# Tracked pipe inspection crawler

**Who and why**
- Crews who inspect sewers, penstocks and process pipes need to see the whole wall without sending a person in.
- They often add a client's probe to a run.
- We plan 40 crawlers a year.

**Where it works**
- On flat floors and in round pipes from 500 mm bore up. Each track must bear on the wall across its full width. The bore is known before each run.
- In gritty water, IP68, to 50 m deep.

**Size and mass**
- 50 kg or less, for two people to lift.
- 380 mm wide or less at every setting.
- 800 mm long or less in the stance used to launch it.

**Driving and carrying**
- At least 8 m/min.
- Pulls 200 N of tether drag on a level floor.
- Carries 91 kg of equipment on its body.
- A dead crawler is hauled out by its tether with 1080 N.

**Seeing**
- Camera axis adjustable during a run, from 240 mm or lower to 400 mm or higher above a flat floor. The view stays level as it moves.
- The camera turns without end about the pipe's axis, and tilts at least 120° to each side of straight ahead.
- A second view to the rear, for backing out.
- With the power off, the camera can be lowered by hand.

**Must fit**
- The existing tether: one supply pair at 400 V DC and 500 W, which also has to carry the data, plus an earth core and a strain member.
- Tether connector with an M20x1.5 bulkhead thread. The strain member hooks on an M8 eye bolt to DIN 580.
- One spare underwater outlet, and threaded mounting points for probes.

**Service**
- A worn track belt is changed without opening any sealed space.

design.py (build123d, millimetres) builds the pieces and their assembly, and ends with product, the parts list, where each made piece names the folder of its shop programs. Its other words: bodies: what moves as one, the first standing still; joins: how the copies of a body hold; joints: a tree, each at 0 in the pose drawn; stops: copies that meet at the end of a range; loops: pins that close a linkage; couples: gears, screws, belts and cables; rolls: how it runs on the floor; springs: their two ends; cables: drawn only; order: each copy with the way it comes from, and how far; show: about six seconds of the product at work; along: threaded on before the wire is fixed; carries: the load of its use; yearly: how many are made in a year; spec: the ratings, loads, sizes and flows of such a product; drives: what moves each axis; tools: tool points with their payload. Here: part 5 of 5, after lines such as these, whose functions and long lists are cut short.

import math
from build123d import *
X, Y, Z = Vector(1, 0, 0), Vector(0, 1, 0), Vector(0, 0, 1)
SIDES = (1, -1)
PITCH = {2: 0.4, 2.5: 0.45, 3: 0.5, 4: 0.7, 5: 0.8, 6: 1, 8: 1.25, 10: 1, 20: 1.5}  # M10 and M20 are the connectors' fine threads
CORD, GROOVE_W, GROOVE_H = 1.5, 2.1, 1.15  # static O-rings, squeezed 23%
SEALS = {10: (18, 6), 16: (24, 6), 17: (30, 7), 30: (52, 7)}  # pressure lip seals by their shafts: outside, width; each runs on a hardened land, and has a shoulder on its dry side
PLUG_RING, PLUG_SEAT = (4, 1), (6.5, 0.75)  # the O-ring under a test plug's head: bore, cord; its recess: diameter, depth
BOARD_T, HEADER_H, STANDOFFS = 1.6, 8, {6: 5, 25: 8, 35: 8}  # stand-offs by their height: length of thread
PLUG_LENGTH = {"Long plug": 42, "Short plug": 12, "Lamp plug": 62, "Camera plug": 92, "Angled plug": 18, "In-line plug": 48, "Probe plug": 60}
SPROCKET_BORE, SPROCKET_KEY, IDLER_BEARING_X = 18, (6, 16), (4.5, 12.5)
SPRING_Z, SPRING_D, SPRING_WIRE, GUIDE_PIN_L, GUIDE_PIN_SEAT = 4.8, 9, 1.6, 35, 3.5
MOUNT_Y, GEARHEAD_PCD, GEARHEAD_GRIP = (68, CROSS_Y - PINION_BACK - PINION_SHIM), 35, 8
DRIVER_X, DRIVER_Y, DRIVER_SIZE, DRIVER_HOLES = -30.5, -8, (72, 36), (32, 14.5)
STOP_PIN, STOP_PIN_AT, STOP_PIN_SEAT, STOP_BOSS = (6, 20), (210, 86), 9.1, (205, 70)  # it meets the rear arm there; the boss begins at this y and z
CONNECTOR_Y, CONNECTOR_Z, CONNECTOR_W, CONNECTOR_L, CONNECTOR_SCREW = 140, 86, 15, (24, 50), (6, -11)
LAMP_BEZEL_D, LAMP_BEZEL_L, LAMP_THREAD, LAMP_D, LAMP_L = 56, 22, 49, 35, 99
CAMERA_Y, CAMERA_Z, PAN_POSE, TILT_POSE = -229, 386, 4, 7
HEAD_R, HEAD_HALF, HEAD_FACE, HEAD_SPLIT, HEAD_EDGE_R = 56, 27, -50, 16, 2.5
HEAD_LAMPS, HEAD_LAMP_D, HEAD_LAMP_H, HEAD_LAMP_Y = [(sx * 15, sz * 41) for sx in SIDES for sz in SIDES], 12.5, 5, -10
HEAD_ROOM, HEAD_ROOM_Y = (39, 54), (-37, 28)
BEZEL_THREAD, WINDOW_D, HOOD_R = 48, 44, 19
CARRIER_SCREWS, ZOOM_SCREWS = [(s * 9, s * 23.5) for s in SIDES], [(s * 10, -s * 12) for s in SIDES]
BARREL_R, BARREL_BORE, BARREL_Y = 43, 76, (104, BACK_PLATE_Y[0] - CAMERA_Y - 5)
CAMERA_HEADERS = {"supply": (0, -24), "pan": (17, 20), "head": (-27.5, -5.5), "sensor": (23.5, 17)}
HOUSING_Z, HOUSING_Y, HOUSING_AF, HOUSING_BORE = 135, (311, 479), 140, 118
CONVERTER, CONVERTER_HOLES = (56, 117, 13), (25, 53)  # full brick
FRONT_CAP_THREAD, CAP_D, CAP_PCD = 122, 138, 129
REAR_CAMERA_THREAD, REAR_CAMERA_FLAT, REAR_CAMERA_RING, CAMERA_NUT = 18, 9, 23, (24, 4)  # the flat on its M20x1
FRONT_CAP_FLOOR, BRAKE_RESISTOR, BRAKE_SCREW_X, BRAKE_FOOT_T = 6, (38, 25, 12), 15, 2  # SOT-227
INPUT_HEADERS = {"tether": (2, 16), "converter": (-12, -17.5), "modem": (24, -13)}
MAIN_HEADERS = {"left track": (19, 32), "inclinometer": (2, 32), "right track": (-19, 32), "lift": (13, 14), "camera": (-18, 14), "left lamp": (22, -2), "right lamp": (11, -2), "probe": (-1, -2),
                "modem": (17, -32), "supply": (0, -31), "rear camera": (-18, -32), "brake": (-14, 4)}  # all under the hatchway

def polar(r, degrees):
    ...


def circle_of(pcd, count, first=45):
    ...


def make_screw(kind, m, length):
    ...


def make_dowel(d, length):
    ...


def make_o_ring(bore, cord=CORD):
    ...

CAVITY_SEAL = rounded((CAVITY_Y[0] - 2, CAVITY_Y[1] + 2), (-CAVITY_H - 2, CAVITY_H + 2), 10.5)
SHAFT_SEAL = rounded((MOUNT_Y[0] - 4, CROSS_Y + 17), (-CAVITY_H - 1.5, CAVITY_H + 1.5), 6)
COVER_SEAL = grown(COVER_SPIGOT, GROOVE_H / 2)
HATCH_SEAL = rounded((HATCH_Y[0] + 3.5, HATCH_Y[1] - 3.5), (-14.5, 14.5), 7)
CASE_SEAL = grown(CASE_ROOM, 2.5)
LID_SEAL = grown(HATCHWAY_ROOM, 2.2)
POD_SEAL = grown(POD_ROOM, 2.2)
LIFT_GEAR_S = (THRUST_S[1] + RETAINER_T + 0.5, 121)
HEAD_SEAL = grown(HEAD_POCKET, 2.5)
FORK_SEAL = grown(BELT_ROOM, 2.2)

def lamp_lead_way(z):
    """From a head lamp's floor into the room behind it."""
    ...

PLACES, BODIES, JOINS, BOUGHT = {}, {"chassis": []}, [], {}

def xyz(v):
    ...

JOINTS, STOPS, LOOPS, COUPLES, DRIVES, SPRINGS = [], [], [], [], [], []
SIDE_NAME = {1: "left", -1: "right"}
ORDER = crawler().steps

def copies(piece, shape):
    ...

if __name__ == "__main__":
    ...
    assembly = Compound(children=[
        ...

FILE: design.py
        *copies("Cap screw M5x16", make_screw("ISO4762", 5, 16)),  # Cap screw M5x16
        *copies("Cap screw M5x30", make_screw("ISO4762", 5, 30)),  # Cap screw M5x30
        *copies("Cap screw M6x16", make_screw("ISO4762", 6, 16)),  # Cap screw M6x16
        *copies("Countersunk screw M2.5x8", make_screw("ISO10642", 2.5, 8)),  # Countersunk screw M2.5x8
        *copies("Countersunk screw M2x6", make_screw("ISO10642", 2, 6)),  # Countersunk screw M2x6
        *copies("Countersunk screw M3x12", make_screw("ISO10642", 3, 12)),  # Countersunk screw M3x12
        *copies("Countersunk screw M3x14", make_screw("ISO10642", 3, 14)),  # Countersunk screw M3x14
        *copies("Countersunk screw M3x8", make_screw("ISO10642", 3, 8)),  # Countersunk screw M3x8
        *copies("Countersunk screw M4x14", make_screw("ISO10642", 4, 14)),  # Countersunk screw M4x14
        *copies("Countersunk screw M4x16", make_screw("ISO10642", 4, 16)),  # Countersunk screw M4x16
        *copies("Countersunk screw M4x8", make_screw("ISO10642", 4, 8)),  # Countersunk screw M4x8
        *copies("Countersunk screw M5x14", make_screw("ISO10642", 5, 14)),  # Countersunk screw M5x14
        *copies("Countersunk screw M5x16", make_screw("ISO10642", 5, 16)),  # Countersunk screw M5x16
        *copies("Countersunk screw M5x20", make_screw("ISO10642", 5, 20)),  # Countersunk screw M5x20
        *copies("Countersunk screw M6x25", make_screw("ISO10642", 6, 25)),  # Countersunk screw M6x25
        *copies("Dowel 3x8", make_dowel(3, 8)),  # Dowel 3x8
        *copies("Dowel 4x10", make_dowel(4, 10)),  # Dowel 4x10
        *copies("Dowel 5x16", make_dowel(5, 16)),  # Dowel 5x16
        *copies("Dowel 5x35", make_dowel(5, GUIDE_PIN_L)),  # Dowel 5x35
        *copies("Dowel 6x20", make_dowel(*STOP_PIN)),  # Dowel 6x20
        *copies("Hexagon screw M8x8", make_screw("ISO4017", 8, 8)),  # Hexagon screw M8x8
        *copies("O-ring 115.7", make_o_ring(115.7)),  # O-ring 115.7
        *copies("O-ring 121.7", make_o_ring(121.7)),  # O-ring 121.7
        *copies("O-ring 23", make_o_ring(REAR_CAMERA_RING)),  # O-ring 23
        *copies("O-ring 25", make_o_ring(25)),  # O-ring 25
        *copies("O-ring 4", make_o_ring(*PLUG_RING)),  # O-ring 4
        *copies("O-ring 40", make_o_ring(40)),  # O-ring 40
        *copies("O-ring 44", make_o_ring(44)),  # O-ring 44
        *copies("O-ring 53.7", make_o_ring(53.7)),  # O-ring 53.7
        *copies("O-ring 67.7", make_o_ring(67.7)),  # O-ring 67.7
        *copies("O-ring 75.7", make_o_ring(75.7)),  # O-ring 75.7
        *copies("O-ring 9.8", make_o_ring(9.8)),  # O-ring 9.8
        *copies("Set screw M3x5", make_screw("ISO4026", 3, 5)),  # Set screw M3x5
        *copies("Set screw M5x16", make_screw("ISO4026", 5, 16)),  # Set screw M5x16
    ])


# ================================================================ Product
MADE = {  # (material, finish): pieces
    ("brass C360", "brass"): ["Track body", "Outer plate", "Inner plate", "Inner nose", "Hatch", "Gear cover", "Slide block", "Bearing carrier", "Stem bush", "Lift wheel", "Pan wheel"],
    ("phosphor bronze", "bronze"): ["Sprocket", "Idler", "Clutch collar", "Drag link", "Link sleeve"],
    ("stainless steel 316", "stainless steel"): ["Idler axle", "Drive shaft", "Front link", "Rear link", "Strut"],
    ("stainless steel 303", "stainless steel"): ["Outer sleeve", "Centre sleeve", "Centre nut", "Cross rod", "Anchor pin", "Bearing retainer", "Window bezel"],
    ("stainless steel 420", "stainless steel"): ["Screw sleeve", "Pan sleeve", "Seal sleeve", "Trunnion"],
    ("alloy steel 42CrMo4", "steel"): ["Cross shaft", "Idler gear", "Drive gear", "Idler pin", "Lift pinion", "Pan pinion"],
    ("rubber NBR", "#2b2b2e rubber"): ["Belt", "Lift gasket", "Box gasket"],
    ("HDPE", "black plastic"): ["Wear strip"],
    ("acetal (POM)", "black plastic"): ["Pivot bush", "Crank", "Cable guard"],
    ("aluminium 6061-T6", "black anodised"): ["Left bracket", "Right bracket", "Hinge block", "Track arm", "Strut ear", "Strut post", "Front plate", "Rear plate", "Side rail",
        "Chassis case", "Chassis lid", "Port cap", "Tail beam", "Rear housing", "Ribbed lid", "Front cap", "Rear cap", "Pod", "Cheek", "Cheek tie", "Gear case", "Crank stem", "Carriage",
        "Motor box", "Box cover", "Foot plate", "Cradle rail", "Saddle", "Back plate", "Lamp body", "Lamp bezel", "Lens hood"],
    ("aluminium 6061-T6", "aluminium"): ["Motor mount", "Tray", "Gear case lid", "Filler plate", "Lamp bracket", "Head front", "Head back", "Zoom carrier", "Fork base", "Fork arm",
        "Tilt motor plate", "Fork cover", "Barrel nose", "Barrel", "Barrel cap", "Pan plate", "Drive dog"],
    ("FR4", "green"): ["Track board", "Controller board", "Input board", "Lamp board", "Camera board"],
    ("stainless spring steel 301", "stainless steel"): ["Tension spring"],
}

def thread(male, d, pitch, start, end, u=0, v=0):
    return {"male": male, "d": d, "pitch": pitch, "from": [u, v, start], "to": [u, v, end]}


def face_threads(pcd, m, count):
    return [thread(False, m, PITCH[m], 0, -2 * m - 1, u, v) for u, v in circle_of(pcd, count, 45 if count == 4 else 90)]


def bought(name, finish, grams=None, threads=None, **more):
    return {"bought": name, "finish": finish, **({"grams": grams} if grams else {}), **({"threads": threads} if threads else {}), **more}


def laid_ring(line):
    return bought(f"O-ring NBR {line.outer_wire().length / math.pi - CORD:.0f} x {CORD}", "black rubber", material="rubber NBR")


TRACK_MOTOR = "DC gear motor 42 mm, 63:1, 48 V 90 W, 4.5 N m, 142 rpm, with encoder"
LIFT_MOTOR = "DC gear motor 22 mm, 28:1, 48 V 20 W, 0.5 N m, with encoder"
PAN_MOTOR = "DC gear motor 22 mm, 540:1, 48 V 4 W, 0.5 N m, with encoder and slip clutch"
TILT_MOTOR = "DC gear motor 16 mm, 1621:1, 48 V 2 W, 0.3 N m, with slip clutch, its shaft on ball bearings for 80 N"
LEAD_SCREW, SLIP_RING = "lead screw Tr10x2 with square-flanged bronze nut", "capsule slip ring, 12 ways, 1 A, with a micro socket on its rotor"
PLUG_THREAD = [thread(False, 10, 1, 4, 12)]
UNITS = {
    "Track gearmotor": bought(TRACK_MOTOR, "steel", 800, face_threads(GEARHEAD_PCD, 4, 4)), "Track motor shaft": bought(TRACK_MOTOR, "steel", 14),
    "Lift gearmotor": bought(LIFT_MOTOR, "steel", 160, face_threads(17, 2, 3)), "Lift motor shaft": bought(LIFT_MOTOR, "steel", 3),
    "Pan gearmotor": bought(PAN_MOTOR, "steel", 90, face_threads(17, 2, 3)), "Pan motor shaft": bought(PAN_MOTOR, "steel", 3),
    "Tilt gearmotor": bought(TILT_MOTOR, "steel", 45, face_threads(11, 2, 2)), "Tilt motor shaft": bought(TILT_MOTOR, "steel", 1),
    "Bevel wheel": bought("bevel gear, module 1.25, 34 teeth, hardened", "steel"), "Bevel pinion": bought("bevel gear, module 1.25, 17 teeth, hardened, shank ground to 12 m5, D bore", "steel"),
    "Pinion shim": bought("shim ring DIN 988 12 x 18 x 0.3", "steel"),
    "Lead screw": bought(LEAD_SCREW, "stainless steel", threads=[thread(True, 6, 1, LIFT_GEAR_S[1] - 0.5, LIFT_GEAR_S[1] + 10)]), "Lead nut": bought(LEAD_SCREW, "bronze"),
    "Slip ring": bought(SLIP_RING, "black plastic", 8), "Slip ring rotor": bought(SLIP_RING, "black plastic", 2, [thread(True, 6, 0.5, -9, -13)]),
    "Rotor plug": bought("micro circular plug, keyed, 12 ways, 1 A", "stainless steel", 2, [thread(False, 6, 0.5, -9, -13.5)]),
    **{f"Shaft seal {d}": bought(f"rotary lip seal {d} x {outside} x {width}, short-lip pressure type with stainless spring, NBR, 16 bar", "black rubber", material="rubber NBR") for d, (outside, width) in SEALS.items()},
    "Excluder": bought("springless rotary lip seal 17 x 30 x 3, NBR, against grit only", "black rubber", material="rubber NBR"),
    "Belt cord": bought("aramid cord 0.8 mm, dipped for rubber, 47 turns", "yellow fabric", 30, material="fabric"),
    "Shaft face O-ring": laid_ring(SHAFT_SEAL), "Cavity O-ring": laid_ring(CAVITY_SEAL), "Hatch O-ring": laid_ring(HATCH_SEAL), "Cover O-ring": laid_ring(COVER_SEAL),
    "Lid O-ring": laid_ring(LID_SEAL), "Pod O-ring": laid_ring(POD_SEAL), "Case O-ring": laid_ring(CASE_SEAL), "Head O-ring": laid_ring(HEAD_SEAL), "Fork O-ring": laid_ring(FORK_SEAL),
    "Disc spring": bought("disc spring DIN 2093 23 x 12.2 x 1.25", "blackened steel"), "Clutch nut": {"bought": "ISO10511 M12x1"}, "Strut nut": {"bought": "ISO7040 M8", "finish": "stainless steel"},
    **{f"Key {w}x{l}": bought(f"parallel key DIN 6885 A {w} x {w} x {l}", "steel") for w, l in (SPROCKET_KEY, (2, 6))},
    "Insulating pad": bought("insulating thermal pad 0.5 mm", "grey plastic", 2),
    "Socket": bought("subsea bulkhead socket M10x1, keyed, 8 ways, 5 A, with face seal", "stainless steel", 14, [thread(True, 10, 1, 0, -9), thread(True, 10, 1, 4, 12)]),
    "Tether socket": bought("subsea tether socket M20x1.5, keyed, 600 V 5 A, with face seal", "stainless steel", 80, [thread(True, 20, 1.5, 0, -12)]),
    "Long plug": bought("subsea cable plug, 8 ways, 5 A, long sleeve", "stainless steel", 25, PLUG_THREAD), "Short plug": bought("subsea cable plug, 8 ways, 5 A, short sleeve", "stainless steel", 10, PLUG_THREAD),
    "Lamp plug": bought("subsea cable plug, 8 ways, 5 A, moulded", "black plastic", 30, PLUG_THREAD), "Camera plug": bought("subsea cable plug, 8 ways, 5 A, moulded, long", "black plastic", 45, PLUG_THREAD),
    "Angled plug": bought("subsea cable plug, 8 ways, 5 A, moulded, side entry", "black plastic", 12, PLUG_THREAD),
    "In-line plug": bought("subsea in-line connector pair, 8 ways", "stainless steel", 30), "Probe plug": bought("subsea in-line socket with blanking cap", "black plastic", 35),
    "Track connector": bought("subsea in-line connector pair with mounting lug, 4 ways, 5 A, moulded", "black plastic", 25),
    "Plug tie": bought("cable tie 2.5 mm", "black plastic", 0.5, material="PA6", flexible=True), "Probe tie": bought("cable tie 2.5 mm", "black plastic", 0.5, material="PA6", flexible=True),
    "Harness strap": bought("hook-and-loop cable strap 16 mm", "black fabric", 3, material="fabric"),
    "Gear bush": bought("sintered bronze bush 10 x 14 x 9", "bronze"), "Foot bush": bought("polymer bush 6 x 10 x 6", "grey plastic", 0.3),
    **{f"Stand-off {h}": bought(f"hexagon stand-off M3 x {h}", "brass", threads=[thread(True, 3, 0.5, 0, -t), thread(False, 3, 0.5, h, h - t)]) for h, t in STANDOFFS.items()},
    "Guide rod": bought("ground stainless shaft 6 h6 x 126", "stainless steel"),
    "Shoulder screw 6": bought("low-head shoulder screw 6 x 4.4, M5", "stainless steel", threads=[thread(True, 5, 0.8, -4.4, -9.4)]),
    "Shoulder screw 10": bought("low-head shoulder screw 10 x 10, M8", "stainless steel", threads=[thread(True, 8, 1.25, -10, -20)]),
    "Converter": bought("isolated DC converter brick, 400 V to 48 V, 600 W", "black plastic", 230),
    "Tether modem": bought("power-line video and data multiplexer, two HD video inputs and RS-485, 48 V 4 W", "aluminium", 110),
    "Inclinometer": bought("two-axis inclinometer, RS-485, 48 V 1 W", "aluminium", 90),
    "Rear camera": bought("sealed HD camera with LEDs, M20x1.5 with a flat, 48 V 3 W", "black plastic", 70, [thread(True, 20, 1.5, -8, -REAR_CAMERA_THREAD)]),
    "Camera nut": bought("thin lock nut M20x1.5", "brass", threads=[thread(False, 20, 1.5, 0, CAMERA_NUT[1])]),
    "Brake resistor": bought("power resistor SOT-227, 15 ohm, 200 W on its heat sink", "black plastic", 30),
    "Tether eye": bought("eye bolt DIN 580 M8, stainless", "stainless steel", threads=[thread(True, 8, 1.25, 0, -13)]),
    "Earth tag": bought("serrated ring terminal M4, crimped", "brass", 1),
    "Lead grommet": bought("two-wire potting grommet 5 x 9", "black rubber", material="rubber NBR"), "Limit magnet": {"bought": "MAGNET 4x2"},
    "Wire grommet": bought("sleeve grommet 3.4 x 3", "black rubber", material="rubber NBR"),
    "Limit switch": bought("potted reed switch", "black plastic", 1), "Angle sensor": bought("absolute magnetic angle sensor, 360 degrees, 5 V", "black plastic", 1), "Sensor magnet": bought("diametric ring magnet 15 x 12 x 4", "steel"),
    "Pan magnet": bought("diametric ring magnet 20 x 16 x 4", "steel"),
    "Zoom block": bought("10x zoom camera block with serial control, 12 V 4 W", "black plastic", 80, [{"male": False, "d": 2, "pitch": 0.4, "from": [x, HEAD_ROOM_Y[1] - 3, z], "to": [x, HEAD_ROOM_Y[1] - 8, z]} for x, z in ZOOM_SCREWS]),
    "Head lamp": bought("potted underwater LED lamp 12.4 mm with dimming input, 12 V 0.5 W", "#d8cf9c plastic", 1.5), "Lamp optic": bought("six-lens LED optic 41 mm", "#b9bcc4 plastic", 6),
    "Lamp window": bought("toughened glass disc 47.5 x 4", "clear", material="glass"), "Camera window": bought("sapphire window 46 x 4", "clear", material="glass"),
    "Tilt pulley": bought("timing pulley 3 mm pitch, 28 teeth, D bore", "aluminium"), "Motor pulley": bought("timing pulley 3 mm pitch, 14 teeth, D bore", "aluminium"),
    "Tilt belt": bought("timing belt 3 mm pitch, 69 teeth, 5 wide, glass cord", "black rubber", material="rubber CR"),
}


def axial(male, d, pitch, start, end):
    return {"male": male, "d": d, "pitch": pitch, "from": [0, start, 0], "to": [0, end, 0]}


THREADS = {  # cut on the lathe
    "Cross shaft": [thread(True, 12, 1, -22, -3)],
    "Rear housing": [axial(False, FRONT_CAP_THREAD, 1.5, HOUSING_Y[0] + 5, HOUSING_Y[0] + 14)], "Front cap": [thread(True, FRONT_CAP_THREAD, 1.5, -7, -13)],
    "Lamp body": [axial(True, LAMP_THREAD, 1, 7 + GROOVE_H, LAMP_BEZEL_L)], "Lamp bezel": [axial(False, LAMP_THREAD, 1, 6, LAMP_BEZEL_L)],
    "Head front": [axial(False, BEZEL_THREAD, 1, HEAD_FACE, HEAD_FACE + 6)], "Window bezel": [axial(True, BEZEL_THREAD, 1, 0, 5)],
    "Barrel nose": [axial(True, BARREL_BORE, 1, BARREL_Y[0] + 6.5, BARREL_Y[0] + 13)], "Barrel": [axial(False, BARREL_BORE, 1, BARREL_Y[0] + 5, BARREL_Y[0] + 14)],
}
PIECES = {**{name: {"folder": name.lower().replace(" ", "_"), "material": material, "finish": finish, **({"threads": THREADS[name]} if name in THREADS else {})}
             for (material, finish), names in MADE.items() for name in names}, **UNITS, **BOUGHT}


def end(copy, point, way):
    """Where a cable leaves a copy, in that piece's coordinates."""
    piece, _, number = copy.rpartition("-")
    place = PLACES[piece][int(number) - 1]
    start = (place * Pos(*point)).position
    return next(body for body, names in BODIES.items() if copy in names), start, (place * Pos(Vector(point) + way)).position - start


def cable(d, first, last, *runs, finish="black rubber"):
    """runs: (body, points) that it passes between its ends."""
    stations = [first[:2], *[(body, Vector(p)) for body, points in runs for p in points], last[:2]]
    legs = [b[1] - a[1] for a, b in zip(stations, stations[1:])]
    ways = [first[2], *[(a / a.length ** 2 + b / b.length ** 2).normalized() for a, b in zip(legs, legs[1:])], -last[2]]
    return {"d": d, "finish": finish, "through": [[body, xyz(p), xyz(way)] for (body, p), way in zip(stations, ways)]}


def pair(d, across, first, last, *runs):
    """Two single wires side by side; across is in the first copy's coordinates."""
    apart = [end(first[0], first[1], across)[2] * (s * d / 2) for s in SIDES]
    ends = end(*first), end(*last)
    return [cable(d, *[(body, p + by, way) for body, p, way in ends], *[(body, [Vector(p) + by for p in points]) for body, points in runs], finish=colour)
            for by, colour in zip(apart, ("red plastic", "black plastic"))]


def tail(plug, number):
    return end(f"{plug}-{number}", (0, 0, 4 + PLUG_LENGTH[plug]), Z)


def within(copy, points):
    """A cable's run, from points in that piece's coordinates."""
    return end(copy, (0, 0, 0), Z)[0], [end(copy, p, Z)[1] for p in points]


def track_lead(s, pod, plug):
    """From the pod to the connector on the bracket, loose enough for the whole track angle; then in a loop to the track's socket. All of it keeps inside the belt's path."""
    connector, body = f"Track connector-{SIDES.index(s) + 1}", f"{SIDE_NAME[s]} track"
    side = lambda points: [(s * x, y, z) for x, y, z in points]
    return [cable(5, pod, end(connector, (0, CONNECTOR_L[1], 0), Y), ("chassis", side([(61, 298, 71)])), (body, side([(64, 248, 85), (65, 227, 90), (71, 210, 92)]))),
            cable(5, end(connector, (0, 0, 0), -Y), plug, (body, side([(74, 105, 82), (70, 71, 84), (46, 59, 73), (36, 72, 56), (48, 87, 48)])))]


def inner_track_leads(number, socket):
    """From the socket past the motor's mount to the board, and from the board to the motor."""
    edge = lambda s: end(f"Track board-{number}", (s * DRIVER_SIZE[0] / 2, 0, BOARD_T + 2.5), s * X)
    body = f"Track body-{number}"
    return [cable(2.5, pins(socket), edge(1), within(body, [(-21.8, 90.2, 3.4), (-19.2, 87.4, 11), (-21.4, 78.4, 18), (-23.5, 62, 14), (-24.5, 46.5, 5.5)])),
            cable(2.5, edge(-1), end(f"Track gearmotor-{number}", (-17.5, 0, -149), -X), within(body, [(-29.6, -58.8, 0), (-29.4, -72.8, 0)]))]


def spindle_leads(d, angle, last, points):
    """From the rotor's plug. Three turns in the spindle are the slack for drawing it out."""
    coil = [(u, 126 - 3 * k, v) for k in range(13) for u, v in [polar(3.8 if 0 < k < 12 else 2.8, angle + 90 * k)]]
    u, v = polar(2, angle - 60)
    return pair(d, Y, ("Rotor plug-1", (u, -v, -23), -Z), last, within("Fork base-1", coil), ("fork", points))


def lamp_leads(number):
    x, z = HEAD_LAMPS[number - 1]
    a, b = math.copysign(1, x), math.copysign(1, z)
    run = within("Head front-1", [Vector(x, HEAD_LAMP_Y, z) + lamp_lead_way(z) * 19.5, (13.2 * a, 9.4, 23.4 * b), (7 * a, 13, 24 * b)])
    return pair(0.8, X, (f"Head lamp-{number}", (0, 0, 0), -(Y + Z).normalized()), ("Zoom block-1", (3 * a, 17, 20.5 * b), Vector(a, -1, 1.5 * b).normalized()), run)


def pins(number):
    return end(f"Socket-{number}", (0, 0, -9), -Z)


def header(pcb, place, height=HEADER_H):
    """The top of the plug in a board's header."""
    return end(pcb, (*place, BOARD_T + height), Z)


def pod_lead(socket, name, *points):
    return cable(2.5, pins(socket), header("Controller board-1", MAIN_HEADERS[name]), ("chassis", points))


# Rails: 400 V, 1.5 A from the tether through the input board's fuse and filter to the converter; 48 V, 12.5 A from the converter to the controller board,
#   where each 48 V way out has its fuse. Each board makes its own 5 V; the camera board makes 12 V, 1 A for the zoom block and the head's four lamps.
# Brake: hauled back by the tether, the track motors feed the 48 V rail. From 53 V a chopper on the controller board puts the 15 ohm resistor on the front cap across it: 185 W.
# Bus: RS-485, ended by 120 ohms in each track and biased on the controller board; every sender is held off until its processor runs.
# Every bridge chops its low sides at 20 kHz and limits the current by its shunt; its high sides only set the direction.
# Track motors (48 V, 2.7 A peak) and encoders: a bridge on each track board, by the lower pods' cables, on RS-485.
# Lift motor (48 V, 0.8 A peak), encoder and two reed switches: a bridge behind a 1.5 A fuse, fused 5 V and inputs on the controller board, by the left upper pod. Its screw locks itself: no brake.
#   The carriage's magnet closes each switch a few millimetres before the stop, and the encoder counts the rest.
# Pan and tilt motors (48 V, 0.2 A peak), pan encoder and both axes' absolute sensors: the camera board, by the right upper pod, on RS-485.
#   Eleven of the slip ring's ways carry the tilt motor and sensor, 12 V, video, the zoom block's serial line and the head lamps' dimming; a plug joins them to its rotor.
# Lamps (48 V, 0.2 A): a converter on each lamp board, dimmed to dark by a line from the controller board, by the in-line plugs on the left rear link.
#   The third in-line plug feeds the probe's socket.
# Rear camera, inclinometer and modem: 48 V from the controller board. The modem takes both cameras' video and the RS-485 bus, and puts them on the tether's supply pair.
# Earth: the tether's earth core goes to a stud of its own in the rear cap. The seats of cap and lid are masked in anodising, which bonds them to the housing.
# Stop: the button is on the surface controller, which is left out; it drops the tether's 400 V, and so every drive.
CABLES = [
    *track_lead(1, tail("Long plug", 3), tail("Short plug", 10)),  # Left track
    *track_lead(-1, tail("Long plug", 8), tail("Short plug", 11)),  # Right track
    cable(5, tail("Long plug", 4), tail("Short plug", 1), ("chassis", [(73, 300, 98), (55, 281, 89), (26, 269, 87), (8, 257, 99), (1, 244, 114)])),  # Inclinometer
    cable(6, tail("Short plug", 3), end("Angled plug-1", (8, 0, 15), X), ("chassis", [(83, 330, 202), (91, 301, 203), (92, 281, 190), (77, 275, 160),
          (60, 284, 148)])),  # Lift motor, in an open bow for the whole stroke
    cable(6, tail("Long plug", 2), end("In-line plug-1", (0, 0, 0), -Z), ("chassis", [(64, 306, 180), (65, 293, 158), (57, 287, 123), (45, 262, 89), (43, 222, 79),
          (56, 203, 84)]), ("lift arm", [(67, 171, 116), (71, 168, 137)])),  # Left lamp
    cable(6, tail("Long plug", 1), end("In-line plug-2", (0, 0, 0), -Z), ("chassis", [(75, 299, 152), (62, 282, 116), (51, 256, 84), (44, 220, 73), (54, 203, 77)]),
          ("lift arm", [(70, 167, 112), (76, 165, 135), (77, 140, 159)])),  # Probe
    cable(6, tail("Short plug", 2), end("In-line plug-3", (0, 0, 0), -Z), ("chassis", [(88, 324, 163), (77, 297, 134), (65, 274, 104), (55, 247, 87), (57, 215, 85),
          (65, 204, 95)]), ("lift arm", [(77, 179, 123), (82, 174, 143), (80, 154, 168)])),  # Right lamp
    cable(5, end("In-line plug-1", (0, 0, PLUG_LENGTH["In-line plug"]), Z), tail("Lamp plug", 1), ("lift arm", [(72, 104, 218), (77, 90, 245), (82, 80, 287),
          (89, 76, 331)]), ("cradle", [(93, 39, 360)])),  # Left lamp
    cable(5, end("In-line plug-3", (0, 0, PLUG_LENGTH["In-line plug"]), Z), tail("Lamp plug", 2), ("lift arm", [(82, 83, 250), (62, 62, 268), (25, 53, 282),
          (-25, 39, 302), (-68, 20, 328)]), ("cradle", [(-89, 5, 359)])),  # Right lamp
    cable(5, end("In-line plug-2", (0, 0, PLUG_LENGTH["In-line plug"]), Z), end("Probe plug-1", (0, 0, PLUG_LENGTH["Probe plug"]), Z), ("lift arm", [(75, 84, 245),
          (88, 56, 281)]), ("front links", [(87, 6, 302), (88, -45, 295), (87, -56, 268), (82, -25, 237), (82, 3, 213)])),  # Probe
    cable(6, tail("Long plug", 5), tail("Camera plug", 1), ("chassis", [(-68, 294, 181), (-75, 254, 163), (-79, 215, 158)]), ("lift arm", [(-77, 152, 185),
          (-75.5, 97, 257), (-80, 35, 323), (-78, 31, 370)]), ("cradle", [(-69, 61, 385), (-56, 105, 378), (-24, 119, 382)])),  # Camera
    *inner_track_leads(1, 22),  # In the left track
    cable(3, pins(4), end("Lamp board-1", (0, 0, 0), -Z)),  # In the left lamp
    *inner_track_leads(2, 23),  # In the right track
    cable(3, pins(5), end("Lamp board-2", (0, 0, 0), -Z)),  # In the right lamp
    cable(3, pins(1), end("Inclinometer-1", (0, 20, 15), Z), ("chassis", [(0, 187.2, 125.8), (0, 170.2, 128.2)])),  # In the chassis
    cable(3, pins(2), end("Lift gearmotor-1", (0, 0, -80), -Z)),  # In the motor box
    *pair(1.1, Y, ("Limit switch-1", (9.5, -3, 1.5), X), ("Socket-2", (-3, 0, -9), -Z), ("lift arm", [(10, 268, 191.8), (11, 265.6, 194.4), (19.2, 264.6, 195.6),
          (29.6, 268.6, 190), (24.8, 271.2, 173.6)])),  # In the motor box
    *pair(1.1, Y, ("Limit switch-2", (-9.5, -3, 1.5), -X), ("Socket-2", (3, 0, -9), -Z), ("lift arm", [(9.8, 245.6, 221.2), (6.6, 255.6, 207.6), (11.4, 258.4, 203.8),
          (21.2, 258.6, 203.2), (30.2, 264.4, 188.8)])),  # In the motor box
    cable(2.5, pins(3), header("Camera board-1", CAMERA_HEADERS["supply"]), ("cradle", [(3.5, -29.5, 393.5), (4, -31, 395.5), (1, -38, 412.5), (-13.5, -42.5, 417.5),
          (-27, -33.5, 406.5), (-15.5, -23, 399), (-8, -23.5, 401)])),  # In the barrel, with a loop for taking the cap off
    cable(2.5, header("Camera board-1", CAMERA_HEADERS["pan"]), end("Pan gearmotor-1", (0, -11, -42), -Y), ("cradle", [(23.5, -24, 377), (20.5, -23.5, 388),
          (6, -30, 390.5)])),  # Pan motor and encoder
    cable(2.5, header("Camera board-1", CAMERA_HEADERS["head"]), end("Slip ring-1", (0, 0, 20), Z), ("cradle", [(-17.5, -27, 389.5), (-2.5, -35, 386.5)])),  # To the slip ring
    cable(1, end("Angle sensor-2", (0, 3, 2), Y), header("Camera board-1", CAMERA_HEADERS["sensor"]), ("cradle", [(0, -78, 407.5), (0, -72, 408.5), (0.5, -65, 406), (0.5, -58, 398.5),
          (1.5, -50.5, 390.5), (4.5, -44.5, 385.5), (10, -37.5, 380), (14.5, -34.5, 376.5)])),  # Pan sensor
    *spindle_leads(1, 270, ("Tilt gearmotor-1", (0, 0, -46), -Z), [(-0.6, -145.8, 383.6), (-7, -148.4, 383.2), (-15.6, -150.4, 383.6), (-17.6, -154.4, 385.6)]),  # Tilt motor
    *spindle_leads(0.8, 150, ("Angle sensor-1", (6, 0, 1.5), X), [(-2.8, -145, 385.5), (-12.8, -148.2, 385.6), (-24.4, -153.4, 386.6), (-34.6, -158, 388.6), (-39.4, -167, 390.8),
          (-37.6, -187, 393.8)]),  # In the fork
    *spindle_leads(1, 30, ("Zoom block-1", (-16, 0, 0), -X), [(-0.6, -145.6, 388), (-12.6, -149, 389.8), (-24, -155.4, 388.6), (-37.2, -158.6, 389.6), (-40.4, -167.6, 386.4),
          (-39.6, -195, 386.8), (-44.4, -216.6, 388.6), (-42.6, -225.8, 388.8), (-38, -229.4, 388.6)]),  # Into the head
    *[lead for k in range(len(HEAD_LAMPS)) for lead in lamp_leads(k + 1)],  # In the head
    cable(2.5, end("Tether socket-1", (0, 0, -12), -Z), header("Input board-1", INPUT_HEADERS["tether"], 16), ("chassis", [(15, 458, 144), (24, 455, 150), (24, 452, 168),
          (4, 453, 168)])),  # Tether, 400 V and data
    cable(2, end("Tether socket-1", (-6, 0, -12), -Z), end("Earth tag-1", (12, 0, 1.8), X), ("chassis", [(-12.8, 463.8, 140), (-15.4, 463.4, 140.2)]),
          finish="green plastic"),  # Earth
    cable(3, header("Input board-1", INPUT_HEADERS["converter"], 14), end("Converter-1", (0, -45, CONVERTER[2]), Z), ("chassis", [(-28, 434, 160), (-29, 445, 162),
          (-13, 458, 164), (-3, 455, 169)])),  # 400 V, with a loop for lifting the lid
    cable(4, end("Converter-1", (0, 45, CONVERTER[2]), Z), header("Controller board-1", MAIN_HEADERS["supply"]), ("chassis", [(19, 363, 163), (42, 352, 159), (40, 330, 174),
          (15, 331, 184)])),  # 48 V, likewise
    cable(2.5, header("Input board-1", INPUT_HEADERS["modem"]), end("Tether modem-1", (30, -14, 7), X), ("chassis", [(34, 425, 145), (53, 422, 131), (51, 418, 112),
          (47, 415, 108)])),  # Data
    cable(2.5, header("Controller board-1", MAIN_HEADERS["modem"]), end("Tether modem-1", (0, 50, 7), Y), ("chassis", [(25.5, 330, 174), (36.5, 320, 151), (26.5, 326.5, 122),
          (10, 331, 105)])),  # Video, bus and 48 V
    cable(2.5, end("Brake resistor-1", (0, 0, BRAKE_RESISTOR[2]), Z), header("Controller board-1", MAIN_HEADERS["brake"]), ("chassis", [(-8, 341, 137), (-28, 340, 142), (-33, 330, 155),
          (-30, 338, 172), (-22, 362, 177)])),  # Brake resistor
    cable(2.5, end("Rear camera-1", (0, 0, -REAR_CAMERA_THREAD), -Z), header("Controller board-1", MAIN_HEADERS["rear camera"]), ("chassis", [(-5, 440, 176), (-12, 399, 180), (-16, 366, 178)])),  # Rear camera
    pod_lead(9, "lift", (73, 407, 189), (60, 426, 177), (47, 429, 171), (29, 409, 177)),
    pod_lead(6, "probe", (75, 404, 165), (60, 424, 167), (49, 423, 167), (24, 398, 176), (10, 383, 176)),
    pod_lead(7, "left lamp", (64, 402, 184), (56, 425, 172), (41, 423, 169), (31, 406, 177), (27, 392, 177)),
    pod_lead(8, "right lamp", (84, 407, 170), (65, 425, 165), (51, 422, 164), (34, 406, 171), (22, 390, 176)),
    pod_lead(10, "left track", (64, 403, 87), (59, 425, 101), (50, 428, 123), (43, 429, 154), (28, 416, 175)),
    pod_lead(11, "inclinometer", (72, 405, 104), (60, 428, 106), (48, 432, 123), (37, 427, 149), (21, 418, 175)),
    pod_lead(14, "camera", (-64, 401, 184), (-57, 424, 172), (-45, 424, 169), (-27, 402, 176)),
    pod_lead(19, "right track", (-64, 404, 87), (-59, 424, 100), (-48, 420, 122), (-53, 408, 148), (-33, 404, 175)),
]
product = {
    "name": "Tracked pipe inspection crawler",
    "yearly": 40,
    "pieces": PIECES,
    "bodies": BODIES,  # each bevel wheel is listed with its cross shaft, on which it can slip
    # Screws go in with thread-locker; the grease and test plugs, which bear only the water's pressure, and the trunnions with sealant. These aren't listed
    # Lip seals and keys are sold oversize, and drawn at their seats' sizes. Gaskets are drawn as cut, and their screws squeeze them by a fifth
    "joins": JOINS,
    "joints": JOINTS,
    "stops": STOPS,
    "loops": LOOPS,
    "couples": COUPLES,
    "springs": SPRINGS,
    "drives": DRIVES,
    "tools": [{"on": "Camera window-1", "at": [0, CAMERA_Y + HEAD_FACE, CAMERA_Z], "payload_kg": 0}],
    "carries": [{"on": ["Chassis lid-1"], "newtons": 893}],
    "rolls": {"along": [0, -1, 0], "wheels": [["left drive", "Belt-1"], ["right drive", "Belt-2"]]},
    "cables": CABLES,
    "order": ORDER,
    "show": [
        {"move": {"roll": 270, "lift": -35}, "seconds": 2},
        {"light": True, "seconds": 0.3},
        {"move": {"roll": 405, "lift": 30, "tilt": 70}, "seconds": 2},
        {"move": {"pan": 360}, "seconds": 2},
        {"move": {"lift": 0, "tilt": 0}, "seconds": 1},
    ],
    "spec": {"grams": 45000, "size": [340, None, None], "volts": 400, "watts": 500, "ip": 68, "loads": [{"on": "Tether eye-1", "newtons": 1080, "way": [0, 1, 0]}]},
}
